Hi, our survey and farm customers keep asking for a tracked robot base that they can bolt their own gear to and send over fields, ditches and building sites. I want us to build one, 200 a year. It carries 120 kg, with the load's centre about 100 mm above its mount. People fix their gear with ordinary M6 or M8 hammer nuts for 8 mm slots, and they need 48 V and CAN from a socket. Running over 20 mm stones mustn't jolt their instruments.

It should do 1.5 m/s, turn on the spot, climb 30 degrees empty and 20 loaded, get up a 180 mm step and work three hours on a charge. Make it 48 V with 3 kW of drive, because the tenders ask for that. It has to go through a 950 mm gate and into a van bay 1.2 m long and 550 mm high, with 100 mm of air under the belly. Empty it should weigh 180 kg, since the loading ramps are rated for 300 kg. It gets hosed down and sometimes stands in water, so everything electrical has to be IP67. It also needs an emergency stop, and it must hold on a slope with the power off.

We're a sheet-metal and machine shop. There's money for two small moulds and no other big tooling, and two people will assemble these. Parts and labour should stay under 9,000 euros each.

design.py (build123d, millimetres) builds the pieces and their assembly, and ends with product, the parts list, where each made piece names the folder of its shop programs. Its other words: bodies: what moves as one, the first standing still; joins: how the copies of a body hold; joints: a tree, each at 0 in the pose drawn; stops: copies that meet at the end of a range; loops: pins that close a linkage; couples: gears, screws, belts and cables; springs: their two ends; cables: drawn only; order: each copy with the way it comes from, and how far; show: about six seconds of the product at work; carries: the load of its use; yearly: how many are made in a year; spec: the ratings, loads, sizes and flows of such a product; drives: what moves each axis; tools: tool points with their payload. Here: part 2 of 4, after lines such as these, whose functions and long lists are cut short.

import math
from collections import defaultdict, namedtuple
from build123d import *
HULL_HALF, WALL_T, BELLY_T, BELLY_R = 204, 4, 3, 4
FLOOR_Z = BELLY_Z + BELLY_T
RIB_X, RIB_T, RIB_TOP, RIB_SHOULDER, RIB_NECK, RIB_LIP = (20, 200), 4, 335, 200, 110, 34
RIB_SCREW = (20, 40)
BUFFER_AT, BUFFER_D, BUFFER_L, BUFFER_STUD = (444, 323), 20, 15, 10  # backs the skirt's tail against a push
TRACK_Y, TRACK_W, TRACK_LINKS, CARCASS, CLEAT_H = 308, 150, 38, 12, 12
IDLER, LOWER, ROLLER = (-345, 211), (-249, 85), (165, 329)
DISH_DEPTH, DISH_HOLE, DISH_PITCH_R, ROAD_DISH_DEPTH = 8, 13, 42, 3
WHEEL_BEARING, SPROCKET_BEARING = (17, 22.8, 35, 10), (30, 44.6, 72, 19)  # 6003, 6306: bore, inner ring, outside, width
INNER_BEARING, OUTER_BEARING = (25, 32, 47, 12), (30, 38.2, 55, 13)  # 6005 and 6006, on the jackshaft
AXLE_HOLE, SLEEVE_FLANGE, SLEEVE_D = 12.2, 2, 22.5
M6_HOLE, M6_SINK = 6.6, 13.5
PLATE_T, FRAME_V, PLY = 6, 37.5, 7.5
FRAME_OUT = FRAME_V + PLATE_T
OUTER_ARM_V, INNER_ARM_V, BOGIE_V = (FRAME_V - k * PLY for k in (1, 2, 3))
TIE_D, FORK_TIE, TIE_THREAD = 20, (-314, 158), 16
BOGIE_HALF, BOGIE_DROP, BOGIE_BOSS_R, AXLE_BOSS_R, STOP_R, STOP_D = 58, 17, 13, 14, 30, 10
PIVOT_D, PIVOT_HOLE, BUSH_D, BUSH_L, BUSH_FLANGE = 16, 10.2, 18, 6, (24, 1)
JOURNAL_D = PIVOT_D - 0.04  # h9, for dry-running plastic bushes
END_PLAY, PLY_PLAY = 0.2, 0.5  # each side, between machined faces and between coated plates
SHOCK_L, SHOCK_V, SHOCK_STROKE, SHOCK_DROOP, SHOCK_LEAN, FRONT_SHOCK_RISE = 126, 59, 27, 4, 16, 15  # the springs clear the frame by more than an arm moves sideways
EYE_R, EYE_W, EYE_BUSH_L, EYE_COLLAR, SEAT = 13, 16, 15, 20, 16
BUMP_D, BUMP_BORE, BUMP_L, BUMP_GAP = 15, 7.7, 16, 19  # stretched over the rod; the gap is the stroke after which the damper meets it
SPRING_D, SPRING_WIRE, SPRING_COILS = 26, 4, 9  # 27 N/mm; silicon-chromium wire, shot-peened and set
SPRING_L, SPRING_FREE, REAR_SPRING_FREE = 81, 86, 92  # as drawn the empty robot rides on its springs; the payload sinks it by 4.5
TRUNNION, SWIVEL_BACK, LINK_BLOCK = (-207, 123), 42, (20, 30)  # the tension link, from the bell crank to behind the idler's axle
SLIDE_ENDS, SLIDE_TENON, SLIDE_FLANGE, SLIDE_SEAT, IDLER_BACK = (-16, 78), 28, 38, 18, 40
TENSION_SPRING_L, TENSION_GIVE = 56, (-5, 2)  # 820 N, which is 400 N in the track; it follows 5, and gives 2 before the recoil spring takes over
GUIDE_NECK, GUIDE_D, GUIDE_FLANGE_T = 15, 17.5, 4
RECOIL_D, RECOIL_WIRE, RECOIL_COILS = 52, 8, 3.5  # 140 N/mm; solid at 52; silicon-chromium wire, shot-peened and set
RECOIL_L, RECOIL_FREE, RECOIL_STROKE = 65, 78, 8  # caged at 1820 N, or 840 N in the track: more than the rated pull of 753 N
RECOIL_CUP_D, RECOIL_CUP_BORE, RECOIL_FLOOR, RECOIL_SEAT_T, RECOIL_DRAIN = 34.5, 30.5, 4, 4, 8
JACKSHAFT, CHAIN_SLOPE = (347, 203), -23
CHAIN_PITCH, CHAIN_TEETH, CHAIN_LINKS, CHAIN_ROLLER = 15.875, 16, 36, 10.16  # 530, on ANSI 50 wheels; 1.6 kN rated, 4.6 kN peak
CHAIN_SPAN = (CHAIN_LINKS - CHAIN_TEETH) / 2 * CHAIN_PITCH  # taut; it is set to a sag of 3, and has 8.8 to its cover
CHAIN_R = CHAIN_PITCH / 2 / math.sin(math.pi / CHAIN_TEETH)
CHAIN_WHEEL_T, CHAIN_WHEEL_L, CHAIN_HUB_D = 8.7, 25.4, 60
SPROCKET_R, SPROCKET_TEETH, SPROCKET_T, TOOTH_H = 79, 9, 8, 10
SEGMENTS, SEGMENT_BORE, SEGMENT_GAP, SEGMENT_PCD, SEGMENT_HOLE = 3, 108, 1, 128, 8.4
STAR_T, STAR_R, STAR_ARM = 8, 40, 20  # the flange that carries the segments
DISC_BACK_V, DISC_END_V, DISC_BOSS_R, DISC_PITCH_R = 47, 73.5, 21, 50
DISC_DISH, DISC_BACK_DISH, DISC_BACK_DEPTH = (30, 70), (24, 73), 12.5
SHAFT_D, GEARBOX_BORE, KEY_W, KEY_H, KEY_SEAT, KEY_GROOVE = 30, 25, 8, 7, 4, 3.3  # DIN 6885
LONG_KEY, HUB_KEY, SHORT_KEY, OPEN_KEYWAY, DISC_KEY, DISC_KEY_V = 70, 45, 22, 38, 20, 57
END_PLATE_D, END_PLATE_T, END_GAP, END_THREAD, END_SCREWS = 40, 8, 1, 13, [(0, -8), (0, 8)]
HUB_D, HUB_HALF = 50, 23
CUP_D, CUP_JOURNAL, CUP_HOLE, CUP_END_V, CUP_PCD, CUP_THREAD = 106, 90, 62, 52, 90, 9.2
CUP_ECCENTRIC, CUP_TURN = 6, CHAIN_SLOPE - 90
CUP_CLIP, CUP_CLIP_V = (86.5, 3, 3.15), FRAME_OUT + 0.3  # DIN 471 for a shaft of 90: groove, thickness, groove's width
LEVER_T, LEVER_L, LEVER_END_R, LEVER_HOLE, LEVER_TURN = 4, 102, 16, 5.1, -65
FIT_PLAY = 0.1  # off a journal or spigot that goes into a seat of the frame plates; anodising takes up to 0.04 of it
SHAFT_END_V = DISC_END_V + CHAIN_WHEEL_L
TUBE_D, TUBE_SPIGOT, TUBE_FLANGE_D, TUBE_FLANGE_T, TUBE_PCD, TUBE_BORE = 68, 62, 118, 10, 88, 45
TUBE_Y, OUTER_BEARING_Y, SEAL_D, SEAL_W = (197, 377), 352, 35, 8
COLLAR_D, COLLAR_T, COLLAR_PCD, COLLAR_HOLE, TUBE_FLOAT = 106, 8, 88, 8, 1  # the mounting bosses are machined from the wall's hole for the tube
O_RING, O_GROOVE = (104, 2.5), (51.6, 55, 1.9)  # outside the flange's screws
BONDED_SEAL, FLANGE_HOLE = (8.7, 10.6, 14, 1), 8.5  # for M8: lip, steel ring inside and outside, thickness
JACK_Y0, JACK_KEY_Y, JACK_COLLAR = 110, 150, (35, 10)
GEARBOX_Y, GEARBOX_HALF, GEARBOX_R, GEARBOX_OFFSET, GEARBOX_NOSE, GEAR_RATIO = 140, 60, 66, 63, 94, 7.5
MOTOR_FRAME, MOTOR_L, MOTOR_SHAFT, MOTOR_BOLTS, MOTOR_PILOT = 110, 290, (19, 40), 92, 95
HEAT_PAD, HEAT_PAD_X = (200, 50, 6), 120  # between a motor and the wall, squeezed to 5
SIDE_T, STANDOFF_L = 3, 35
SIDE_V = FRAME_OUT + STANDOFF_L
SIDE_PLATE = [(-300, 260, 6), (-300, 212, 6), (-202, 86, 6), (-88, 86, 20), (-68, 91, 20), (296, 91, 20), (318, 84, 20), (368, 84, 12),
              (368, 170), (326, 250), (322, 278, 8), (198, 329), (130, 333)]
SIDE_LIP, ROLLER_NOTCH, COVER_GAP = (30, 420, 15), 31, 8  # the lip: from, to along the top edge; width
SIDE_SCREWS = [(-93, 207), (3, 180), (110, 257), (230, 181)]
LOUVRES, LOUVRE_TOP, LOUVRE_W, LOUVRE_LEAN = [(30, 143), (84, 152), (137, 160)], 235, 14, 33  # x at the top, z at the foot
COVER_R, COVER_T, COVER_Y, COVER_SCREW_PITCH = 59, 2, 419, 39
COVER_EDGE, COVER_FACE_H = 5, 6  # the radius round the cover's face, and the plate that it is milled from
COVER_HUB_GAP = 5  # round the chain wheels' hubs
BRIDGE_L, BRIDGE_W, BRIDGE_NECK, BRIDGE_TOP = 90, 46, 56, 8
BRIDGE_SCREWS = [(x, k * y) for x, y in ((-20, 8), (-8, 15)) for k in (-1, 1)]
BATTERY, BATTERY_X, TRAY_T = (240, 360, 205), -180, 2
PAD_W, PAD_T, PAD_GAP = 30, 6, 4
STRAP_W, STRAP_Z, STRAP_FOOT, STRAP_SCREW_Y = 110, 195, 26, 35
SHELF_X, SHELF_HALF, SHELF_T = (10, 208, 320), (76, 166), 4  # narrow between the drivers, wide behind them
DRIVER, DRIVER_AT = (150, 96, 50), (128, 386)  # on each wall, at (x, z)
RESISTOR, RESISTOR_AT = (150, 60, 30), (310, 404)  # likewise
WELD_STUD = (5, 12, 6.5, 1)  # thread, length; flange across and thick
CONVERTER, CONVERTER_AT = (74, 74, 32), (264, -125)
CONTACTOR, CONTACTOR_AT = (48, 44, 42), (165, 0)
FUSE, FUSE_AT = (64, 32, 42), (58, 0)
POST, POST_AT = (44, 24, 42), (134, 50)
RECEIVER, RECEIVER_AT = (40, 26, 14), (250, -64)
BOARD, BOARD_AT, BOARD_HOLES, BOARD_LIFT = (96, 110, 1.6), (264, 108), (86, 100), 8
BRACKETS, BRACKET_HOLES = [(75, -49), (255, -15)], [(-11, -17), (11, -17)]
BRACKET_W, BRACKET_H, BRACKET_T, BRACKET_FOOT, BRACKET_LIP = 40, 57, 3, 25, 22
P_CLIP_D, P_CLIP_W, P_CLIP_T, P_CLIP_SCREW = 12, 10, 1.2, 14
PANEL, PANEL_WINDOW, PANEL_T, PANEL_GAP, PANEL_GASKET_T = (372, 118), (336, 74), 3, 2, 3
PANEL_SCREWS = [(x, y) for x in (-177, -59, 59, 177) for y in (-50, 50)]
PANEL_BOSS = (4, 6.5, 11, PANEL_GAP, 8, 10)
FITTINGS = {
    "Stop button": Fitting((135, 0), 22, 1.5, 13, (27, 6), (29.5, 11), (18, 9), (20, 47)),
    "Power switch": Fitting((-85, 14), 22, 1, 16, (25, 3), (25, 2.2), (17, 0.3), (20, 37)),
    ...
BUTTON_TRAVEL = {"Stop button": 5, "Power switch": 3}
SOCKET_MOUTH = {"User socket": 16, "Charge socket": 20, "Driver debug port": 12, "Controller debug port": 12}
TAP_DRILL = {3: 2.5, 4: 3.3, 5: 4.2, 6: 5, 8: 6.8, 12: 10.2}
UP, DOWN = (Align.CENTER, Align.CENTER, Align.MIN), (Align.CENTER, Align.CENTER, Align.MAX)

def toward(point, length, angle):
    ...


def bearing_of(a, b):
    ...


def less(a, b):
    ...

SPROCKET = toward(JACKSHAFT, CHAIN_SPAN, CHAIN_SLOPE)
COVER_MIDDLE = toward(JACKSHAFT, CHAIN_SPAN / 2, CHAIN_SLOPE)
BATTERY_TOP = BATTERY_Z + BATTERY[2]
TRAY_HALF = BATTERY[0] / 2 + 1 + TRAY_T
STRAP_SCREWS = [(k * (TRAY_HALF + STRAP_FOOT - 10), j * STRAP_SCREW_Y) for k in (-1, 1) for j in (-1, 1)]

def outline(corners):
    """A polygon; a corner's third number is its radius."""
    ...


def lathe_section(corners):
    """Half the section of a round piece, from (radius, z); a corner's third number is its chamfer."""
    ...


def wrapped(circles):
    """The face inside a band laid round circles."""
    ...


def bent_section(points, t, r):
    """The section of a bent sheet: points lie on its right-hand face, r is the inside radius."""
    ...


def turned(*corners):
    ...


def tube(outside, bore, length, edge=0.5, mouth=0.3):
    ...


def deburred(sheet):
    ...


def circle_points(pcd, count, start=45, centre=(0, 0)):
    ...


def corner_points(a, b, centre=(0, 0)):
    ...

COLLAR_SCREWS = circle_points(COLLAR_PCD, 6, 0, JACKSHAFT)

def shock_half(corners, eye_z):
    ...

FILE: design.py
ROD_R, ROD_THREAD, PISTON_R, PISTON_Z = 4, 14, 6, (SEAT + SHOCK_STROKE, SEAT + SHOCK_STROKE + 6)
ROD_END = SEAT + SPRING_L + ROD_THREAD


def make_shock_body():
    gland, end = PISTON_Z[1] + SHOCK_DROOP, SEAT + SPRING_L - BUMP_L - BUMP_GAP
    return shock_half([(0, 8), (6, 8), (6, SEAT - 4), (SPRING_D / 2, SEAT - 4), (SPRING_D / 2, SEAT), (8.5, SEAT), (8.5, end, 1), (ROD_R + 0.05, end), (ROD_R + 0.05, gland),
                       (PISTON_R + 0.05, gland), (PISTON_R + 0.05, SEAT), (0, SEAT)], 0)


def make_shock_rod():
    return turned((0, PISTON_Z[0]), (PISTON_R, PISTON_Z[0]), (PISTON_R, PISTON_Z[1]), (ROD_R, PISTON_Z[1]), (ROD_R, ROD_END, 0.6), (0, ROD_END))


def make_shock_eye():
    seat = SEAT + SPRING_L
    with BuildPart() as eye:
        add(shock_half([(0, seat), (SPRING_D / 2, seat), (SPRING_D / 2, seat + 4), (7, seat + 4), (7, SHOCK_L - 8), (0, SHOCK_L - 8)], SHOCK_L))
        with Locations((0, 0, seat)):
            Cylinder(ROD_R, ROD_THREAD + 2, align=UP, mode=Mode.SUBTRACT)
    return eye.part


def make_bump_rubber():
    return tube(BUMP_D, BUMP_BORE, BUMP_L, 1.5)


def coil(length, d=SPRING_D, wire=SPRING_WIRE):
    with BuildPart() as spring:
        Cylinder(d / 2, length, align=UP)
        Hole(d / 2 - wire)
    return spring.part


def make_shock_spring():
    return coil(SPRING_L)


def make_rear_spring():  # wound longer: it carries the drives
    return coil(SPRING_L)


def make_tension_spring():
    return coil(TENSION_SPRING_L)


def make_recoil_spring():
    return coil(RECOIL_L, RECOIL_D, RECOIL_WIRE)


SLIDE_L, SLIDE_MIDDLE = SLIDE_ENDS[1] - SLIDE_ENDS[0], sum(SLIDE_ENDS) / 2
SLIDE_V = (OUTER_ARM_V, FRAME_V - END_PLAY, FRAME_OUT - END_PLAY)  # inner face, shoulder, outer face


def make_idler_slide():  # runs dry in a frame plate's slot; the idler's axle is at the origin, z is v
    with BuildPart() as slide:
        for height, top in ((SLIDE_FLANGE, SLIDE_V[1]), (SLIDE_TENON, SLIDE_V[2])):
            with BuildSketch(Plane.XY.offset(SLIDE_V[0])):
                with Locations((SLIDE_MIDDLE, 0)):
                    RectangleRounded(SLIDE_L, height, 3)
            extrude(amount=top - SLIDE_V[0])
        Hole(SLIDE_SEAT / 2)
        with Locations((SWIVEL_BACK, 0)):
            Hole(PIVOT_D / 2)
    return slide.part


TRUNNION_V = (OUTER_ARM_V - BUSH_FLANGE[1] - END_PLAY, OUTER_ARM_V + PLATE_T)  # shoulder, end of the journal
SWIVEL_V = (SLIDE_V[0] - END_PLAY, SLIDE_V[2])
SWIVEL_JOURNAL, SWIVEL_HOLE = PIVOT_D - 0.1, GUIDE_NECK + 0.2


def link_block(shoulder, end, journal, hole):  # the tension screw runs along x
    with BuildPart() as block:
        Box(*LINK_BLOCK, 2 * shoulder)
        Cylinder(journal / 2, 2 * end)
        chamfer(block.edges().filter_by(GeomType.CIRCLE).filter_by(lambda e: abs(e.arc_center.Z) > shoulder + 1), 0.5)
        with Locations(Plane.YZ):
            Hole(hole / 2)
    return block.part


def make_tension_block():  # tapped M12; it swings in the bell crank
    return link_block(*TRUNNION_V, JOURNAL_D, 12)


def make_swivel_block():  # swings in the idler's slides, and rides on the neck of the spring guide
    return link_block(*SWIVEL_V, SWIVEL_JOURNAL, SWIVEL_HOLE)


GUIDE_L = LINK_BLOCK[0] - TENSION_GIVE[0] + TENSION_SPRING_L


def make_spring_guide():  # z runs from the spring's seat to the tension screw's head; the shoulder passes the track's pull on to the recoil spring
    bore, shoulder = AXLE_HOLE / 2, TENSION_SPRING_L - TENSION_GIVE[1]
    return turned((bore, -GUIDE_FLANGE_T, 0.3), (SPRING_D / 2, -GUIDE_FLANGE_T, 0.5), (SPRING_D / 2, 0), (GUIDE_D / 2, 0), (GUIDE_D / 2, shoulder), (GUIDE_NECK / 2, shoulder), (GUIDE_NECK / 2, GUIDE_L, 0.3), (bore, GUIDE_L, 0.3))


RECOIL_FLANGE = RECOIL_L - RECOIL_STROKE
RECOIL_DRAIN_Z = RECOIL_FLOOR + GUIDE_FLANGE_T + RECOIL_DRAIN / 2


def make_recoil_cup():  # goes over the tension spring and carries the recoil spring; z runs from its floor, which meets the seat at full stroke
    bore, inside, r, flange, end = AXLE_HOLE / 2, RECOIL_CUP_BORE / 2, RECOIL_CUP_D / 2, RECOIL_D / 2, RECOIL_FLANGE + RECOIL_SEAT_T
    with BuildPart() as cup:
        revolve(lathe_section([(bore, 0, 0.3), (r, 0, 0.5), (r, RECOIL_FLANGE), (flange, RECOIL_FLANGE), (flange, end, 0.5), (inside, end, 0.5), (inside, RECOIL_FLOOR), (bore, RECOIL_FLOOR)]), Axis.Z)
        with Locations(Plane((0, 0, RECOIL_DRAIN_Z), z_dir=(0, 1, 0))):
            Hole(RECOIL_DRAIN / 2)
    return cup.part


def make_recoil_seat():
    return make_washer(RECOIL_D, AXLE_HOLE, RECOIL_SEAT_T)


# ================================================================ drive
def keyway(d, length, z):
    """The seat of a key in a shaft along z, on its +x side."""
    with BuildPart(mode=Mode.PRIVATE) as seat:
        with BuildSketch(Plane.YZ.offset(d / 2 - KEY_SEAT)):
            with Locations((0, z)):
                SlotOverall(length, KEY_W, rotation=90)
        extrude(amount=KEY_H)
    return seat.part


def keyed_bore(d):
    with BuildSketch(mode=Mode.PRIVATE) as bore:
        Circle(d / 2)
        Rectangle(d / 2 + KEY_GROOVE, KEY_W, align=(Align.MIN, Align.CENTER))
    return bore.sketch


CHAIN_KEY_V = DISC_END_V + CHAIN_WHEEL_L / 2
OPEN_KEYWAY_V = CHAIN_KEY_V - SHORT_KEY / 2 - KEY_W / 2 + OPEN_KEYWAY / 2
SHAFT_TIP_V, SHAFT_HEEL_V = SHAFT_END_V - END_GAP, END_GAP - DISC_END_V  # short of the wheels' faces, so that the end plates clamp what a shaft carries
SHAFT_KEYS = [(DISC_KEY, -DISC_KEY_V), (HUB_KEY, 0), (DISC_KEY, DISC_KEY_V)]
BEARING_OUT_V = HUB_HALF + SPROCKET_BEARING[3]
JACK_BODY = (TUBE_Y[0] + INNER_BEARING[3], OUTER_BEARING_Y)
CLIP_Y = OUTER_BEARING_Y + OUTER_BEARING[3]
K6, G6 = 0.005, -0.01  # on the radius: under the bearings' inner rings, and where a hub slides on


def drive_shaft(corners, middle, seats, *tapped):
    """The corners run from the far end; the near end takes a chain wheel, with an open keyway and two M6 holes. middle is the z of the track's middle."""
    tip = middle + SHAFT_TIP_V
    with BuildPart() as shaft:
        revolve(lathe_section([*corners, (SHAFT_D / 2 + G6, tip, 1), (0, tip)]), Axis.Z)
        add([*seats, keyway(SHAFT_D, OPEN_KEYWAY, middle + OPEN_KEYWAY_V)], mode=Mode.SUBTRACT)
        with Locations(Plane.XY.offset(tip), *tapped), Locations(END_SCREWS):
            Hole(6 / 2, END_THREAD)
            Hole(TAP_DRILL[6] / 2, END_THREAD + 3)
    return shaft.part


def make_sprocket_shaft():  # z is v
    r, seat = SHAFT_D / 2, BEARING_OUT_V
    return drive_shaft([(0, SHAFT_HEEL_V), (r + G6, SHAFT_HEEL_V, 1), (r + G6, -seat - 2), (r + K6, -seat), (r + K6, seat), (r + G6, seat + 2)],
                       0, [keyway(SHAFT_D, length, v) for length, v in SHAFT_KEYS], Plane((0, 0, SHAFT_HEEL_V), x_dir=(1, 0, 0), z_dir=(0, 0, -1)))


def make_jackshaft():  # z is the distance from the robot's middle
    r, small, collar, (y0, y1) = SHAFT_D / 2, GEARBOX_BORE / 2, JACK_COLLAR[0] / 2, JACK_BODY
    return drive_shaft([(0, JACK_Y0), (small + G6, JACK_Y0, 1), (small + G6, TUBE_Y[0] - 2), (small + K6, TUBE_Y[0]), (small + K6, y0), (r, y0, 0.5), (r, y1 - JACK_COLLAR[1] - 5), (collar, y1 - JACK_COLLAR[1]),
                        (collar, y1, 0.5), (r + K6, y1), (r + K6, CLIP_Y), (r + G6, CLIP_Y + 2)], TRACK_Y, [keyway(GEARBOX_BORE, LONG_KEY, JACK_KEY_Y)])


SEGMENT_TEETH, TOOTH_ANGLE = SPROCKET_TEETH // SEGMENTS, 360 / SPROCKET_TEETH


def make_sprocket_segment():
    """Wear plate. Its teeth enter the track's windows and push on the cores of the cleats; with the track off, it is unbolted and drawn out to the rear."""
    root, reach, half = SPROCKET_R - 4, 2 * SPROCKET_R, 180 / SEGMENTS
    apex = (SEGMENT_GAP / 2 / math.sin(math.radians(half)), 0)
    teeth = lambda r: PolarLocations(r, SEGMENT_TEETH, TOOTH_ANGLE / 2 - half, 2 * half)
    with BuildPart() as segment:
        with BuildSketch():
            Circle(SPROCKET_R)
            Circle(SEGMENT_BORE / 2, mode=Mode.SUBTRACT)
            add(outline([apex, *[toward(apex, reach, k * half) for k in (-1, 0, 1)]]), mode=Mode.INTERSECT)
            with teeth(0):
                add(outline([(root, -10.5), (SPROCKET_R + 4, -10, 8), (SPROCKET_R + TOOTH_H, -6, 3), (SPROCKET_R + TOOTH_H, 6, 3), (SPROCKET_R + 4, 10, 8), (root, 10.5)]))
            with teeth(SEGMENT_PCD / 2):
                Circle(SEGMENT_HOLE / 2, mode=Mode.SUBTRACT)
        extrude(amount=SPROCKET_T)
    return segment.part


def make_sprocket_flange():  # an arm to each tooth, tapped M8; mud leaves between them
    with BuildPart() as flange:
        with BuildSketch() as star:
            Circle(STAR_R)
            with PolarLocations(SEGMENT_PCD / 4, SPROCKET_TEETH):
                SlotCenterToCenter(SEGMENT_PCD / 2, STAR_ARM)
            fillet(star.vertices().filter_by(lambda v: math.hypot(v.X, v.Y) < STAR_R + 1), 3)
            Circle(HUB_D / 2 + 0.1, mode=Mode.SUBTRACT)
            with PolarLocations(SEGMENT_PCD / 2, SPROCKET_TEETH):
                Circle(8 / 2, mode=Mode.SUBTRACT)
        extrude(amount=STAR_T)
    return flange.part


STAR_V = -SPROCKET_T / 2 - STAR_T


def make_sprocket_hub():
    r, seat = HUB_D / 2, STAR_V
    with BuildPart() as hub:
        revolve(lathe_section([(SHAFT_D / 2, -HUB_HALF, 0.5), (r, -HUB_HALF, 2), (r, seat - 5), (r + 2.5, seat - 2.5), (r + 2.5, seat), (r, seat), (r, HUB_HALF, 2), (SHAFT_D / 2, HUB_HALF, 0.5)]), Axis.Z)
        extrude(keyed_bore(SHAFT_D), HUB_HALF, both=True, mode=Mode.SUBTRACT)
    return hub.part


DISC_HOLES = circle_points(2 * DISC_PITCH_R, 6, 30)


def make_drive_disc():  # carries the track on each side of the sprocket; keyed, and clamped against its bearing's inner ring; z is v
    bore, boss = SHAFT_D / 2 + 0.01, DISC_BOSS_R
    with BuildPart() as disc:
        revolve(lathe_section([(bore, BEARING_OUT_V, 0.5), (boss, BEARING_OUT_V, 0.5), (boss, DISC_BACK_V), (SPROCKET_R, DISC_BACK_V, 2), (SPROCKET_R, DISC_END_V, 2), (bore, DISC_END_V, 0.5)]), Axis.Z)
        for face, (inner, outer), depth in ((DISC_END_V, DISC_DISH, -DISH_DEPTH), (DISC_BACK_V, DISC_BACK_DISH, DISC_BACK_DEPTH)):
            with BuildSketch(Plane.XY.offset(face)):
                Circle(outer)
                Circle(inner, mode=Mode.SUBTRACT)
            extrude(amount=depth, mode=Mode.SUBTRACT)
        with Locations(DISC_HOLES):
            Hole(DISH_HOLE / 2)
        extrude(keyed_bore(SHAFT_D), DISC_END_V, mode=Mode.SUBTRACT)
    return disc.part


CUP_SCREWS = circle_points(CUP_PCD, 4)
LEVER_V = HUB_HALF - LEVER_T


def cup_blank():  # z is v
    seat, floor, r, hole = SPROCKET_BEARING[2] / 2 + 0.008, BEARING_OUT_V + END_PLAY, CUP_D / 2, CUP_HOLE / 2  # H7
    return turned((seat, HUB_HALF, 0.5), (r, HUB_HALF, 1), (r, CUP_END_V), (hole, CUP_END_V), (hole, floor), (seat, floor))


def cup_waste():  # what is turned away round the journal, about the journal's own axis
    r, groove, far, clip = (CUP_JOURNAL - FIT_PLAY) / 2, CUP_CLIP[0] / 2, CUP_D, CUP_CLIP_V
    return turned((r, FRAME_V), (far, FRAME_V), (far, CUP_END_V), (r - 1, CUP_END_V), (r, CUP_END_V - 1), (r, clip + CUP_CLIP[2]), (groove, clip + CUP_CLIP[2]), (groove, clip), (r, clip))


def make_bearing_cup():
    """Its journal is eccentric and turns in the frame plate, between the shoulder and a circlip; so both plates take the shaft's thrust, either way."""
    blank, waste = cup_blank(), cup_waste()
    with BuildPart() as cup:
        add(blank)
        with Locations((-CUP_ECCENTRIC, 0)):
            add(waste, mode=Mode.SUBTRACT)
        with Locations(Plane(origin=(0, 0, HUB_HALF), x_dir=(1, 0, 0), z_dir=(0, 0, -1))), Locations(CUP_SCREWS):
            Hole(5 / 2, CUP_THREAD)
            Hole(TAP_DRILL[5] / 2, CUP_THREAD + 3)
    return cup.part


def make_cup_lever():
    """Shuts the bearing in and turns its cup. A shaft's two levers share one tie, so the cups can't stand differently; one bolt through tie and frame holds the chain's setting."""
    end = toward((0, 0), LEVER_L, LEVER_TURN)
    with BuildPart() as lever:
        with BuildSketch():
            add(wrapped([((0, 0), CUP_D / 2), (end, LEVER_END_R)]))
            for points, d in (([(0, 0)], CUP_HOLE), ([end], TIE_D), (CUP_SCREWS, LEVER_HOLE)):
                with Locations(points):
                    Circle(d / 2, mode=Mode.SUBTRACT)
        extrude(amount=LEVER_T)
    return lever.part


def make_lever_tie():  # h9 in the levers; clamped between the frame plates, it is a spacer too
    return tube(TIE_D - 0.04, 8.2, 2 * FRAME_V)


def make_cup_circlip():
    inner, width, lug, gap, pliers = CUP_CLIP[0] / 2, 8.2, 8.8, 10, 3.5
    with BuildPart() as clip:
        with BuildSketch():
            with Locations((0, 0.2 * width)):
                Circle(inner + 0.8 * width)
            Rectangle(gap + 4 * pliers, inner + lug, align=(Align.CENTER, Align.MAX))
            Circle(inner + lug, mode=Mode.INTERSECT)
            Circle(inner, mode=Mode.SUBTRACT)
            Rectangle(gap, inner + lug, align=(Align.CENTER, Align.MAX), mode=Mode.SUBTRACT)
            with Locations([(k * (gap / 2 + pliers), pliers - inner - lug + 1.5) for k in (-1, 1)]):
                Circle(pliers / 2, mode=Mode.SUBTRACT)
        extrude(amount=CUP_CLIP[1])
    return clip.part


CLIP = (58, 2, 2.15)  # DIN 472 for a bore of 55: groove, thickness, groove's width


def make_drive_tube():  # z is the distance from the robot's middle; the outer bearing is fixed, the inner one floats
    seat, slip = (bearing[2] / 2 + 0.005 for bearing in (OUTER_BEARING, INNER_BEARING))  # H7
    r, spigot, (y0, y1), face = TUBE_D / 2, TUBE_SPIGOT / 2, TUBE_Y, HULL_HALF + TUBE_FLANGE_T
    with BuildPart() as housing:
        revolve(lathe_section([(slip, y0, 0.5), (spigot, y0, 0.5), (spigot, HULL_HALF), (TUBE_FLANGE_D / 2, HULL_HALF), (TUBE_FLANGE_D / 2, face, 1), (r, face, 2), (r, y1, 1), (seat, y1, 0.5),
                               (seat, CLIP_Y + CLIP[2]), (CLIP[0] / 2, CLIP_Y + CLIP[2]), (CLIP[0] / 2, CLIP_Y), (seat, CLIP_Y), (seat, OUTER_BEARING_Y), (TUBE_BORE / 2, OUTER_BEARING_Y),
                               (TUBE_BORE / 2, JACK_BODY[0] + 1), (slip, JACK_BODY[0] + 1)]), Axis.Z)
        with BuildSketch(Plane.XY.offset(HULL_HALF)):
            Circle(O_GROOVE[1])
            Circle(O_GROOVE[0], mode=Mode.SUBTRACT)
        extrude(amount=O_GROOVE[2], mode=Mode.SUBTRACT)
        with Locations(*[(*p, face) for p in circle_points(TUBE_PCD, 4)]):
            Hole(FLANGE_HOLE / 2, TUBE_FLANGE_T)
    return housing.part


def make_tube_collar():  # finds its place on the drive tube and is then screwed through the outer frame plate to the tail spacer; the frame so takes the chain's pull
    blank = tube(COLLAR_D, TUBE_D + 0.1, COLLAR_T, 0.5, 1)
    with BuildPart() as collar:
        add(blank)
        with PolarLocations(COLLAR_PCD / 2, len(COLLAR_SCREWS)):
            Hole(COLLAR_HOLE / 2)
    return collar.part


RUNNER_L, RUNNER_BORE = TRACK_Y + DISC_END_V - CLIP_Y, SHAFT_D + 0.06


def make_seal_runner(grinding_stock=0):
    return tube(SEAL_D + 2 * grinding_stock, RUNNER_BORE - 2 * grinding_stock, RUNNER_L, 0.8 + grinding_stock, 0.3 + grinding_stock)


def make_end_plate():  # two screws, so that the drive's jerks can't undo it; they clamp all that the shaft carries with 15 kN
    with BuildPart() as plate:
        Cylinder(END_PLATE_D / 2, END_PLATE_T, align=UP)
        with Locations(*[(*p, END_PLATE_T) for p in END_SCREWS]):
            CounterSinkHole(M6_HOLE / 2, M6_SINK / 2, counter_sink_angle=90)
    return plate.part


def make_bonded_seal_ring():
    return make_washer(BONDED_SEAL[2], BONDED_SEAL[1], BONDED_SEAL[3])


def make_bonded_seal_lip():
    r, w, t = BONDED_SEAL[0] / 2, BONDED_SEAL[1] / 2, BONDED_SEAL[3]
    return turned((r, 0.3), (r + 0.25, -0.15), (r + 0.5, -0.15), (w, 0), (w, t), (r + 0.5, t + 0.15), (r + 0.25, t + 0.15), (r, t - 0.3))


def make_shaft_seal():
    r, h = SEAL_D / 2, (OUTER_BEARING[2] - SEAL_D) / 2 + 0.05
    return turned((r + h, 0, 0.5), (r + h, SEAL_W, 0.5), (r + 0.72 * h, SEAL_W), (r + 0.72 * h, 2), (r + 2.5, 2), (r + 2.5, 6.5), (r + 1.5, 6.5), (r, 5), (r + 1.4, 2), (r, 0.7), (r, 0.3), (r + 1.5, 0))


def make_circlip():
    with BuildPart() as clip:
        with BuildSketch():
            Circle(CLIP[0] / 2)
            with Locations((0, -0.9)):
                Circle(CLIP[0] / 2 - 4, mode=Mode.SUBTRACT)
            Rectangle(7.3, CLIP[0], align=(Align.CENTER, Align.MAX), mode=Mode.SUBTRACT)
        extrude(amount=CLIP[1])
    return clip.part


def make_o_ring():
    with BuildPart() as ring:
        Torus(sum(O_RING) / 2, O_RING[1] / 2)
    return ring.part


def round_ended_key(length):
    with BuildPart() as key:
        with BuildSketch():
            SlotOverall(length, KEY_W)
        extrude(amount=KEY_H)
    return key.part


def make_long_key():
    return round_ended_key(LONG_KEY)


def make_hub_key():
    return round_ended_key(HUB_KEY)


def make_disc_key():
    return round_ended_key(DISC_KEY)


def make_short_key():  # square-ended, so that all its length bears
    with BuildPart() as key:
        Box(SHORT_KEY, KEY_W, KEY_H, align=UP)
    return key.part


def make_chain_wheel():
    """The teeth are centred on z = 0, the hub points along +z, a tooth gap and the keyway along +x. It slides on its key, and so passes the end plate's clamp on."""
    tip, seat, half = CHAIN_R + 3.6, 0.505 * CHAIN_ROLLER, CHAIN_WHEEL_T / 2
    with BuildPart() as sprocket:
        revolve(lathe_section([(0, -half), (tip - 8, -half), (tip, 2 - half), (tip, half - 2), (tip - 8, half), (CHAIN_HUB_D / 2, half), (CHAIN_HUB_D / 2, CHAIN_WHEEL_L - half),
                               (0, CHAIN_WHEEL_L - half)]), Axis.Z)
        with BuildSketch():
            with PolarLocations(0, CHAIN_TEETH):
                add(wrapped([((CHAIN_R, 0), seat), ((CHAIN_R + 5, 0), seat + 1.9)]))
        extrude(amount=half, both=True, mode=Mode.SUBTRACT)
        extrude(keyed_bore(SHAFT_D), CHAIN_WHEEL_L, both=True, mode=Mode.SUBTRACT)
    return sprocket.part

def make_chain():
    """Round the jackshaft at the origin and the sprocket shaft on +x; inner and outer links in turn."""
    run = (CHAIN_LINKS - CHAIN_TEETH) / 2
    top = [(k * CHAIN_PITCH, CHAIN_R) if k < run else toward((CHAIN_SPAN, 0), CHAIN_R, 90 - (k - run) * 360 / CHAIN_TEETH) for k in range(CHAIN_LINKS // 2)]
    pins = top + [(CHAIN_SPAN - x, -y) for x, y in top]
    links = [Location(((a[0] + b[0]) / 2, (a[1] + b[1]) / 2, 0), (0, 0, bearing_of(a, b))) for a, b in zip(pins, pins[1:] + pins[:1])]
    with BuildPart() as chain:
        for places, inside, thick in ((links[::2], 4.8, 2.4), (links[1::2], 8.4, 2.4)):
            with BuildSketch(Plane.XY.offset(inside), Plane.XY.offset(-inside - thick)):
                with Locations(*places):
                    SlotCenterToCenter(CHAIN_PITCH, 15)
            extrude(amount=thick)
        with Locations(pins):
            Cylinder(CHAIN_ROLLER / 2, 17)  # the rollers, and the O-rings between the plates
            Cylinder(5.3 / 2, 23.5)
    return chain.part


# The gearbox turns about z, with its faces at z = +-GEARBOX_HALF; the motor lies toward -x.
INPUT_AXIS = Plane((-GEARBOX_NOSE, GEARBOX_OFFSET, 0), x_dir=(0, 1, 0), z_dir=(1, 0, 0))
GEAR_R, PINION_R, PINION_COLLAR = 46, 16, (22, 12, 24)  # the collar: radius, width, place


def make_gearbox_case():
    with BuildPart() as case:
        with BuildSketch():
            with Locations((0, 20)):
                RectangleRounded(2 * GEARBOX_R, 2 * GEARBOX_R + 40, 24)
        extrude(amount=GEARBOX_HALF - 8, both=True)
        Cylinder(54, 2 * GEARBOX_HALF)
        with BuildSketch(INPUT_AXIS):
            RectangleRounded(MOTOR_FRAME, MOTOR_FRAME, 8)
        extrude(amount=16)
        with Locations(INPUT_AXIS):
            Cylinder(42, GEARBOX_NOSE - GEARBOX_R + 10, align=UP)
            Cylinder(MOTOR_PILOT / 2, 4, align=UP, mode=Mode.SUBTRACT)
            Cylinder(PINION_R + 0.05, GEARBOX_NOSE + 50, align=UP, mode=Mode.SUBTRACT)
            with Locations((0, 0, PINION_COLLAR[2])):
                Cylinder(PINION_COLLAR[0] + 0.05, PINION_COLLAR[1] + 0.2, mode=Mode.SUBTRACT)
            with Locations(corner_points(MOTOR_BOLTS, MOTOR_BOLTS)):
                Cylinder(4, 16, align=UP, mode=Mode.SUBTRACT)
        Cylinder(20.05, 2 * GEARBOX_HALF, mode=Mode.SUBTRACT)
        Cylinder(GEAR_R + 2, 26.2, mode=Mode.SUBTRACT)
        for end in (Plane.XY.offset(GEARBOX_HALF), Plane.XY.rotated((180, 0, 0)).offset(GEARBOX_HALF)):
            with Locations(end):
                Cylinder(TUBE_SPIGOT / 2 + 0.03, 4, align=DOWN, mode=Mode.SUBTRACT)
                with Locations(circle_points(TUBE_PCD, 4)):
                    Cylinder(4, 18, align=DOWN, mode=Mode.SUBTRACT)
    return case.part


def make_gearbox_cap():  # closes the hollow shaft's free end
    return turned((0, 0), (TUBE_SPIGOT / 2 + 0.03, 0), (TUBE_SPIGOT / 2 + 0.03, 3, 0.5), (0, 3))


def make_gearbox_output():
    with BuildPart() as output:
        Cylinder(20, 2 * GEARBOX_HALF - 10)
        Cylinder(GEAR_R, 26)
        extrude(keyed_bore(GEARBOX_BORE), GEARBOX_HALF, both=True, mode=Mode.SUBTRACT)
    return output.part


def make_gearbox_input():  # z runs from the motor's face into the gearbox
    with BuildPart() as pinion:
        with Locations((0, 0, 5)):
            Cylinder(PINION_R, GEARBOX_NOSE + 44.9, align=UP)
        with Locations((0, 0, PINION_COLLAR[2])):
            Cylinder(*PINION_COLLAR[:2])
        with BuildSketch():
            Circle(MOTOR_SHAFT[0] / 2)
            Rectangle(MOTOR_SHAFT[0] / 2 + 2.8, 6, align=(Align.MIN, Align.CENTER))
        extrude(amount=MOTOR_SHAFT[1] + 3, mode=Mode.SUBTRACT)
    return pinion.part


PHASES = ("U", "V", "W")
MOTOR_PLUGS = {"encoder": (11, 14), "brake": (27, 12), **{phase: (43 + 14 * k, 12) for k, phase in enumerate(PHASES)}}  # from the motor's tail, diameter; the phases leave by glands
PLUG_TOP = MOTOR_FRAME / 2 + 16


def make_motor_stator():
    """110 frame with brake and encoder under its end cap; the shaft points along +z, the sockets along +x."""
    with BuildPart() as motor:
        with BuildSketch():
            RectangleRounded(MOTOR_FRAME, MOTOR_FRAME, 8)
            with Locations(corner_points(MOTOR_BOLTS, MOTOR_BOLTS)):
                Circle(4.5, mode=Mode.SUBTRACT)
        extrude(amount=-12)
        with BuildSketch() as shell:
            Rectangle(MOTOR_FRAME, MOTOR_FRAME)
            chamfer(shell.vertices(), 30)
        extrude(amount=-MOTOR_L)
        chamfer(motor.edges().group_by(Axis.Z)[0], 3)
        Cylinder(MOTOR_PILOT / 2 - 0.02, 3.5, align=UP)
        for along, d in MOTOR_PLUGS.values():
            with Locations(Location((PLUG_TOP, 0, along - MOTOR_L), (0, 90, 0))):
                Cylinder(d / 2, 17, align=DOWN)
        add(motor_rotor(0.05), mode=Mode.SUBTRACT)
    return motor.part


def motor_rotor(gap):
    r = MOTOR_SHAFT[0] / 2 + gap
    return turned((0, 20 - MOTOR_L - gap), (r, 20 - MOTOR_L - gap), (r, -190 - gap), (28 + 10 * gap, -190 - gap), (28 + 10 * gap, gap - 40), (r, gap - 40), (r, MOTOR_SHAFT[1], 0.5), (0, MOTOR_SHAFT[1]))


def make_motor_rotor():
    core = motor_rotor(0)
    with BuildPart() as rotor:
        add(core)
        with BuildSketch(Plane.YZ.offset(MOTOR_SHAFT[0] / 2 - 3.5)):  # key 6 x 6
            with Locations((0, 23)):
                SlotOverall(28, 6, rotation=90)
        extrude(amount=6)
    return rotor.part


def make_heat_pad():
    with BuildPart() as pad:
        Box(*HEAT_PAD, align=UP)
    return pad.part


# ================================================================ side plates and chain covers
def left_side_sheet():
    a, b = SIDE_PLATE[0][:2], SIDE_PLATE[-1]
    lean = math.tan(math.radians(LOUVRE_LEAN))
    with BuildPart() as plate:
        with BuildSketch():
            add(outline(SIDE_PLATE))
            with Locations(ROLLER):
                Circle(ROLLER_NOTCH, mode=Mode.SUBTRACT)
            with Locations(COVER_MIDDLE):
                SlotCenterToCenter(CHAIN_SPAN, 2 * (COVER_R + COVER_GAP), rotation=CHAIN_SLOPE, mode=Mode.SUBTRACT)
            for x, z in LOUVRES:
                foot, w = x + lean * (LOUVRE_TOP - z), LOUVRE_W / 2
                add(outline([(x - w, LOUVRE_TOP, 2), (foot - w, z, 2), (foot + w, z, 2), (x + w, LOUVRE_TOP, 2)]), mode=Mode.SUBTRACT)
            with Locations(SIDE_SCREWS):
                Circle(6.6 / 2, mode=Mode.SUBTRACT)
        extrude(amount=SIDE_T)
        along = Vector(*less(b, a)).normalized()
        lip = Plane(Vector(*a) + along * SIDE_LIP[0], x_dir=(-along.Y, along.X, 0), z_dir=along)
        extrude(lip * bent_section([(2 * SIDE_T, SIDE_T - SIDE_LIP[2]), (2 * SIDE_T, SIDE_T), (-3, SIDE_T)], SIDE_T, SIDE_T), SIDE_LIP[1] - SIDE_LIP[0], dir=along)
    return plate.part


def right_side_sheet():
    left = left_side_sheet()
    with BuildPart() as plate:
        add(mirror(left, Plane.XY, mode=Mode.PRIVATE))
    return plate.part


def make_left_side_plate():
    return deburred(left_side_sheet())


def make_right_side_plate():
    return deburred(right_side_sheet())


COVER_H = COVER_Y - TRACK_Y - SIDE_V
BRIDGE_H = COVER_H - 2 * COVER_T
COVER_SCREWS = [(k * COVER_SCREW_PITCH, 0) for k in (-1, 0, 1)]


def make_cover_band():
    with BuildPart() as band:
        with BuildSketch():
            SlotCenterToCenter(CHAIN_SPAN, 2 * COVER_R)
            SlotCenterToCenter(CHAIN_SPAN, 2 * (COVER_R - COVER_T), mode=Mode.SUBTRACT)
            Rectangle(0.4, COVER_R + 1, align=(Align.CENTER, Align.MAX), mode=Mode.SUBTRACT)  # welded seam
        extrude(amount=COVER_H - COVER_FACE_H)
    return band.part


def make_cover_face():
    with BuildPart() as face:
        with BuildSketch():
            SlotCenterToCenter(CHAIN_SPAN, 2 * COVER_R)
        extrude(amount=COVER_FACE_H)
        fillet(face.edges().group_by(Axis.Z)[-1], COVER_EDGE)
        with BuildPart(mode=Mode.SUBTRACT) as hollow:
            with BuildSketch():
                SlotCenterToCenter(CHAIN_SPAN, 2 * (COVER_R - COVER_T))
            extrude(amount=COVER_FACE_H - COVER_T)
            fillet(hollow.edges().group_by(Axis.Z)[-1], COVER_EDGE - COVER_T)
        with Locations(COVER_SCREWS):
            Hole(M6_HOLE / 2)
    return face.part


def make_cover_back():
    with BuildPart() as back:
        with BuildSketch():
            SlotCenterToCenter(CHAIN_SPAN, 2 * (COVER_R - COVER_T - 0.6))
            with Locations(BRIDGE_SCREWS):
                Circle(M6_HOLE / 2, mode=Mode.SUBTRACT)
            with GridLocations(CHAIN_SPAN, 0, 2, 1):
                Circle(CHAIN_HUB_D / 2 + COVER_HUB_GAP, mode=Mode.SUBTRACT)
        extrude(amount=COVER_T)
    return back.part


BRIDGE_SEAT = 12


def make_cover_bridge():  # stands between the runs of the chain; its top reaches over the wheels' teeth
    with BuildPart() as bridge:
        Box(BRIDGE_NECK, BRIDGE_W, BRIDGE_H, align=UP)
        with Locations((0, 0, BRIDGE_H)):
            Box(BRIDGE_L, BRIDGE_W, BRIDGE_TOP, align=DOWN)
        with Locations(*[(*p, BRIDGE_H) for p in BRIDGE_SCREWS]):
            CounterBoreHole(6.6 / 2, 11 / 2, BRIDGE_H - BRIDGE_SEAT)
        with Locations(*[(*p, BRIDGE_H) for p in COVER_SCREWS]):
            Hole(6 / 2, BRIDGE_TOP + 2)  # tapped M6
            Hole(TAP_DRILL[6] / 2)
    return bridge.part


# ================================================================ battery, shelf and rear panel
def make_battery_tray():
    wall, lip, side = TRAY_HALF, TRAY_HALF + STRAP_FOOT, BATTERY[1] / 2 + 1 + TRAY_T
    top = STRAP_Z - FLOOR_Z - TRAY_T
    with BuildPart() as tray:
        extrude(Plane.XZ * bent_section([(-lip, top), (-wall, top), (-wall, 0), (wall, 0), (wall, top), (lip, top)], TRAY_T, TRAY_T), STRAP_W / 2, both=True)
        extrude(Plane.YZ * bent_section([(-side, 30), (-side, 0), (side, 0), (side, 30)], TRAY_T, TRAY_T), STRAP_W / 2, both=True)
        with Locations(*[(*p, top + TRAY_T) for p in STRAP_SCREWS]):
            Hole(8.7 / 2, TRAY_T)  # clinch nuts M6
    return tray.part


def make_battery_pad():  # the strap squeezes it from 6 to 4
    with BuildPart() as pad:
        with BuildSketch():
            RectangleRounded(BATTERY[0] - 10, PAD_W, 5)
            RectangleRounded(PAD_W, BATTERY[1] - 10, 5)
        extrude(amount=PAD_T)
    return pad.part


def make_battery_strap():
    lip, top = TRAY_HALF + STRAP_FOOT, BATTERY_TOP - STRAP_Z + TRAY_T
    with BuildPart() as strap:
        extrude(Plane.XZ * bent_section([(lip, TRAY_T), (TRAY_HALF, TRAY_T), (TRAY_HALF, top), (-TRAY_HALF, top), (-TRAY_HALF, TRAY_T), (-lip, TRAY_T)], TRAY_T, TRAY_T), STRAP_W / 2, both=True)
        with Locations(*[(*p, TRAY_T) for p in STRAP_SCREWS]):
            Hole(6.6 / 2, TRAY_T)
    return strap.part


BATTERY_POSTS, BATTERY_PLUGS = {"plus": (85, -75), "minus": (85, 75)}, {"charge": (45, -72), "data": (45, -97), "switch": (45, -122)}
POST_H, PLUG_H = 22, 16


def make_battery():
    with BuildPart() as pack:
        Box(*BATTERY, align=UP)
        fillet(pack.edges(), 5)
        with Locations(*[(*p, BATTERY[2]) for p in BATTERY_POSTS.values()]):
            Cylinder(12, 8, align=UP)
            Cylinder(4, POST_H, align=UP)
        with Locations(*[(*p, BATTERY[2]) for p in BATTERY_PLUGS.values()]):
            Box(16, 20, PLUG_H, align=UP)
        with Locations(*[(-30, k * 120, BATTERY[2]) for k in (-1, 1)]):  # handles
            Box(110, 14, 28, align=UP)
            Box(90, 14, 20, align=UP, mode=Mode.SUBTRACT)
    return pack.part


FOOT_T, FOOT_REACH, STUD_H, SOCKET_H = 3, 7, 14, 8


def feet(size):
    return [(k * (size[0] / 2 + FOOT_REACH), 0) for k in (-1, 1)]


def make_unit(name):
    """A bought unit: a case on a foot plate with two holes, and its studs and sockets on top."""
    size, _, studs, sockets = UNITS[name]
    with BuildPart() as unit:
        Box(*size, align=UP)
        chamfer(unit.edges().group_by(Axis.Z)[-1], 2)
        with BuildSketch():
            RectangleRounded(size[0] + 4 * FOOT_REACH - 2, size[1], 3)
            with Locations(feet(size)):
                Circle((7 if name in WALL_UNITS else 4.5) / 2, mode=Mode.SUBTRACT)
        extrude(amount=FOOT_T)
        for p in studs.values():
            with Locations((*p, size[2])):
                Cylinder(6, 4, align=UP)
                Cylinder(3, STUD_H, align=UP)
        for p in sockets.values():
            with Locations((*p, size[2])):
                Box(12, 14, SOCKET_H, align=UP)
    return unit.part


WALL_UNITS = {  # case, place, M6 studs, sockets
    "Brake resistor": (RESISTOR, RESISTOR_AT, {}, {"leads": (-55, 0)}),
    "Servo driver": (DRIVER, DRIVER_AT, {"plus": (62, 0), "minus": (40, 0), **{phase: (-62, 20 * k - 20) for k, phase in enumerate(PHASES)}},
                     {"encoder": (-42, 0), "CAN out": (-27, 0), "CAN in": (-12, 0), "debug": (3, 0), "resistor": (18, 0)}),
}
SHELF_UNITS = {
    "Converter": (CONVERTER, CONVERTER_AT, {}, {"plus": (22, -20), "minus": (-22, 0), "gauge": (22, 20), "out": (0, 20)}),
    "Contactor": (CONTACTOR, CONTACTOR_AT, {"in": (-15, 0), "out": (15, 0)}, {"coil": (0, 12)}),
    "Fuse holder": (FUSE, FUSE_AT, {"in": (-23, 0), "out": (23, 0)}, {"logic": (0, -8), "user": (0, 8)}),
    "Minus post": (POST, POST_AT, {"stud": (-14, 0)}, {"logic": (0, 0), "user": (14, 0)}),
    "Receiver": (RECEIVER, RECEIVER_AT, {}, {"data": (-10, 0), "antenna": (10, 0)}),
}
UNITS = WALL_UNITS | SHELF_UNITS
BOARD_PLUGS = {"left brake": (-39, -30), "right brake": (-39, -15), "coil": (-39, 0), "drivers": (-39, 15), "battery": (-39, 30),
               "supply": (39, -30), "receiver": (39, -15), "user": (39, 0), "debug": (39, 15), "stop": (39, 30)}  # keyed headers, along the board's long edges; only the two brakes' are alike
UNIT_SCREWS = [(x + dx, y + dy) for size, (x, y), *_ in SHELF_UNITS.values() for dx, dy in feet(size)]
SHELF_SCREWS = [(x + RIB_SCREW[0], k * RIB_SCREW[1]) for x in RIB_X for k in (-1, 1)]
BOARD_POSTS = corner_points(*BOARD_HOLES, BOARD_AT)
BRACKET_SCREWS = [(x + dx, y + dy) for x, y in BRACKETS for dx, dy in BRACKET_HOLES]


def make_shelf():
    half = [(SHELF_X[0], SHELF_HALF[0]), (SHELF_X[1], SHELF_HALF[0]), (SHELF_X[1], SHELF_HALF[1]), (SHELF_X[2], SHELF_HALF[1])]
    with BuildPart() as shelf:
        with BuildSketch():
            add(outline([(x, y, 8) for x, y in half] + [(x, -y, 8) for x, y in half[::-1]]))
            for points, d in ((SHELF_SCREWS, 4.5), (UNIT_SCREWS + BRACKET_SCREWS, 4), (BOARD_POSTS, 3)):
                with Locations(points):
                    Circle(d / 2, mode=Mode.SUBTRACT)
        extrude(amount=SHELF_T)
    return shelf.part


def make_cable_bracket():  # the clip's middle lies over the origin
    top = BRACKET_H - BRACKET_T
    with BuildPart() as bracket:
        extrude(Plane.YZ * bent_section([(-BRACKET_FOOT, 0), (-BRACKET_T, 0), (-BRACKET_T, top), (BRACKET_LIP, top)], BRACKET_T, BRACKET_T), BRACKET_W / 2, both=True)
        with Locations(*[(*p, BRACKET_T) for p in BRACKET_HOLES]):
            Hole(4.5 / 2, BRACKET_T)
        with Locations((0, P_CLIP_SCREW, BRACKET_H)):
            Hole(5.4 / 2, BRACKET_T)  # clinch nut M4
    return bracket.part


def make_cable_clip():
    r = P_CLIP_D / 2 + P_CLIP_T
    with BuildPart() as clip:
        with BuildSketch(Plane.YZ):
            Rectangle(P_CLIP_SCREW + 5, 2 * P_CLIP_T, align=Align.MIN)
            with Locations((0, r)):
                Circle(r)
                Circle(P_CLIP_D / 2, mode=Mode.SUBTRACT)
        extrude(amount=P_CLIP_W / 2, both=True)
        with Locations((0, P_CLIP_SCREW)):
            Hole(4.4 / 2)
    return clip.part


def make_controller_board():
    with BuildPart() as board:
        with BuildSketch():
            RectangleRounded(*BOARD[:2], 3)
            with Locations(corner_points(*BOARD_HOLES)):
                Circle(3.2 / 2, mode=Mode.SUBTRACT)
        extrude(amount=BOARD[2])
    return board.part


def panel_plate(thickness, screw_hole, window, holes):
    with BuildPart() as plate:
        with BuildSketch():
            RectangleRounded(*PANEL, 6)
            with Locations(PANEL_SCREWS):
                Circle(screw_hole / 2, mode=Mode.SUBTRACT)
            if window:
                RectangleRounded(*window, 8, mode=Mode.SUBTRACT)
            for point, d in holes:
                with Locations(point):
                    Circle(d / 2, mode=Mode.SUBTRACT)
        extrude(amount=thickness)
    return plate.part


def panel_sheet():
    return panel_plate(PANEL_T, 4.8, None, [(f.at, f.d + 0.3) for f in FITTINGS.values()])


def make_rear_panel():
    return deburred(panel_sheet())


def make_panel_gasket():  # squeezed from 3 to 2
    return panel_plate(PANEL_GASKET_T, PANEL_BOSS[2] + 0.5, PANEL_WINDOW, [])


FITTING_SEAL, FITTING_LIFT = 1, 0.8


def make_fitting(name):
    """A sealed panel part: the flange seats on a rubber washer at z = 0, and a nut holds it from behind."""
    f = FITTINGS[name]
    with BuildPart() as part:
        revolve(lathe_section([(0, -f.threaded), (f.d / 2, -f.threaded, 0.4), (f.d / 2, 0), (f.flange[0] / 2, 0), (f.flange[0] / 2, f.flange[1], 0.8), (0, f.flange[1])]), Axis.Z)
        if name != "Stop button":
            Cylinder(f.back[0] / 2, f.back[1], align=DOWN)
        with Locations((0, 0, f.flange[1])):
            if name in BUTTON_TRAVEL:
                Cylinder(f.front[0] / 2 + 0.15, BUTTON_TRAVEL[name] + 2, align=DOWN, mode=Mode.SUBTRACT)
            elif f.front[1]:
                Cylinder(f.front[0] / 2, f.front[1], align=UP)
        if name in SOCKET_MOUTH:  # the contacts are sunk in a keyed insert
            insert = SOCKET_MOUTH[name] / 2 - 1.8
            with BuildSketch(Plane.XY.offset(f.flange[1] + f.front[1])):
                Circle(SOCKET_MOUTH[name] / 2)
                Circle(insert, mode=Mode.SUBTRACT)
                with Locations((0, insert)):
                    Rectangle(1, 1.6)
                with Locations(circle_points(1.3 * insert, 4)):
                    Circle(insert / 7)
            extrude(amount=-9, mode=Mode.SUBTRACT)
    return part.part


def make_stop_button_head():
    f = FITTINGS["Stop button"]
    stem, foot, neck = f.front[0] / 2, f.flange[1] - 2, f.flange[1] + f.front[1]
    return turned((0, foot), (stem, foot), (stem, neck), (20, neck, 1), (20, neck + 8), (17, neck + 14), (9, neck + 18), (0, neck + 19))


def make_stop_button_contacts():  # clipped on behind the nut
    f = FITTINGS["Stop button"]
    with BuildPart() as contacts:
        with Locations((0, 0, -f.threaded)):
            Box(f.flange[0], f.flange[0], 6, align=DOWN)
            Box(f.back[0], 38, f.back[1] - f.threaded, align=DOWN)
    return contacts.part


def make_power_switch_head():
    f = FITTINGS["Power switch"]
    return turned((0, f.flange[1] - 2), (f.front[0] / 2, f.flange[1] - 2), (f.front[0] / 2, f.flange[1] + f.front[1], 0.3), (0, f.flange[1] + f.front[1]))


def make_panel_seal(d):
    return make_washer(min(f.flange[0] for f in FITTINGS.values() if f.d == d), d, FITTING_SEAL)


def make_panel_nut(name):
    return make_nut(FITTINGS[name].d, *FITTINGS[name].nut)


# ================================================================ standard fasteners
HEX = {8: (13, 5.3), 10: (16, 6.4), 12: (18, 7.5)}  # across flats, head's height


def hexagon(flats, height):
    with BuildPart(mode=Mode.PRIVATE) as prism:
        Cylinder(flats / math.sqrt(3), height, align=UP)
        chamfer(prism.edges().filter_by(GeomType.CIRCLE), min(0.06 * flats, 1.1))
        with BuildSketch():
            RegularPolygon(flats / 2, 6, major_radius=False)
        extrude(amount=height, mode=Mode.INTERSECT)
    return prism.part


def make_screw(standard, d, length):
    with BuildPart() as screw:
        Cylinder(d / 2, length, align=DOWN)
        chamfer(screw.edges().group_by(Axis.Z)[0], min(0.6, 0.12 * d))
        if standard in ("ISO4014", "ISO4017"):
            add(hexagon(*HEX[d]))
            return screw.part
        if standard == "ISO4762":
            head, height, key = {3: 5.5, 4: 7, 6: 10, 8: 13, 12: 18}[d], d, {3: 2.5, 4: 3, 6: 5, 8: 6, 12: 10}[d]
            revolve(lathe_section([(0, 0), (head / 2, 0), (head / 2, height, 0.09 * d), (0, height)]), Axis.Z)
        else:
            head, height, key = {4: 7.6, 5: 9.5, 6: 10.5}[d], 0.55 * d, {4: 2.5, 5: 3, 6: 4}[d]
            with BuildSketch(Plane.XZ):
                with BuildLine():
                    Polyline((0.22 * head, height), (0, height), (0, 0), (head / 2, 0), (head / 2, 0.15 * height))
                    ThreePointArc((head / 2, 0.15 * height), (0.39 * head, 0.66 * height), (0.22 * head, height))
                make_face()
            revolve(axis=Axis.Z)
        with BuildSketch(Plane.XY.offset(height)):
            RegularPolygon(key / 2, 6, major_radius=False)
        extrude(amount=-0.55 * height, mode=Mode.SUBTRACT)
    return screw.part


def make_sunk_screw(d, head, length):
    with BuildPart() as screw:
        revolve(lathe_section([(0, -length), (d / 2, -length, 0.4), (d / 2, (d - head) / 2), (head / 2, 0), (0, 0)]), Axis.Z)
        with BuildSketch():
            RegularPolygon({4: 2.5, 6: 4}[d] / 2, 6, major_radius=False)
        extrude(amount=-0.375 * d, mode=Mode.SUBTRACT)
    return screw.part


def make_weld_stud():
    d, length, flange, flange_t = WELD_STUD
    return turned((0, 0), (flange / 2, 0), (flange / 2, flange_t), (d / 2, flange_t), (d / 2, length, 0.4), (0, length))


def make_nut(d, flats, height, collar=0):
    with BuildPart() as nut:
        add(hexagon(flats, height))
        if collar:
            revolve(lathe_section([(0, height), (0.47 * flats, height), (0.47 * flats, height + collar, 0.07 * flats), (0, height + collar)]), Axis.Z)
        Hole(d / 2)
    return nut.part


def make_washer(outside, bore, thickness):
    with BuildPart() as washer:
        Cylinder(outside / 2, thickness, align=UP)
        Hole(bore / 2)
    return washer.part


def make_standoff(d, flats, length, stud):
    with BuildPart() as standoff:
        add(hexagon(flats, length))
        Cylinder(d / 2, stud, align=DOWN)
        with Locations((0, 0, length)):
            Hole(d / 2, 2 * d)
    return standoff.part


def make_clinch_nut(d, shank, body, height):
    return turned((d / 2, -0.9), (shank / 2, -0.9), (shank / 2, 0), (body / 2, 0), (body / 2, height), (d / 2, height))


def make_buffer():
    return turned((0, -BUFFER_STUD), (3, -BUFFER_STUD, 0.6), (3, 0), (BUFFER_D / 2, 0), (BUFFER_D / 2, BUFFER_L, 1), (0, BUFFER_L))


def make_stop_pin(length):
    return turned((0, 0), (STOP_D / 2, 0, 0.6), (STOP_D / 2, length, 0.6), (0, length))


# ================================================================ where each copy sits, and how it gets there
PLACES, BODIES = defaultdict(list), {"hull": []}
JOINS, JOINTS, STOPS, LOOPS, COUPLES, SPRINGS, DRIVES = ([] for _ in range(7))
X, Y, Z = Vector(1, 0, 0), Vector(0, 1, 0), Vector(0, 0, 1)
KEY_TURN = {JACKSHAFT: CHAIN_SLOPE + 90, SPROCKET: CHAIN_SLOPE - 90}  # each keyway lies under a roller of the chain


def put(piece, place, body="hull"):
    PLACES[piece].append(place)
    name = f"{piece}-{len(PLACES[piece])}"
    BODIES.setdefault(body, []).append(name)
    return name


def copies(piece, shape):
    return [place * shape for place in PLACES[piece]]


def step(names, way=None, travel=30):
    names = [names] if isinstance(names, str) else names
    return {"put": names} if way is None else {"put": names, "from": list(way), "travel": travel}


def group(name, steps, way, travel):
    return [{"group": name, "steps": steps}, step("@" + name, way, travel)]


def join(kind, a, *others):
    JOINS.extend([a, b, kind] for b in others)


def joint(name, kind, on, at, axis, **more):
    JOINTS.append({"name": name, "type": kind, "on": on, "moves": name, "at": list(at), "axis": list(axis), **more})


def aimed(origin, z, x=None):
    return Location(Plane(origin, x_dir=x, z_dir=z))
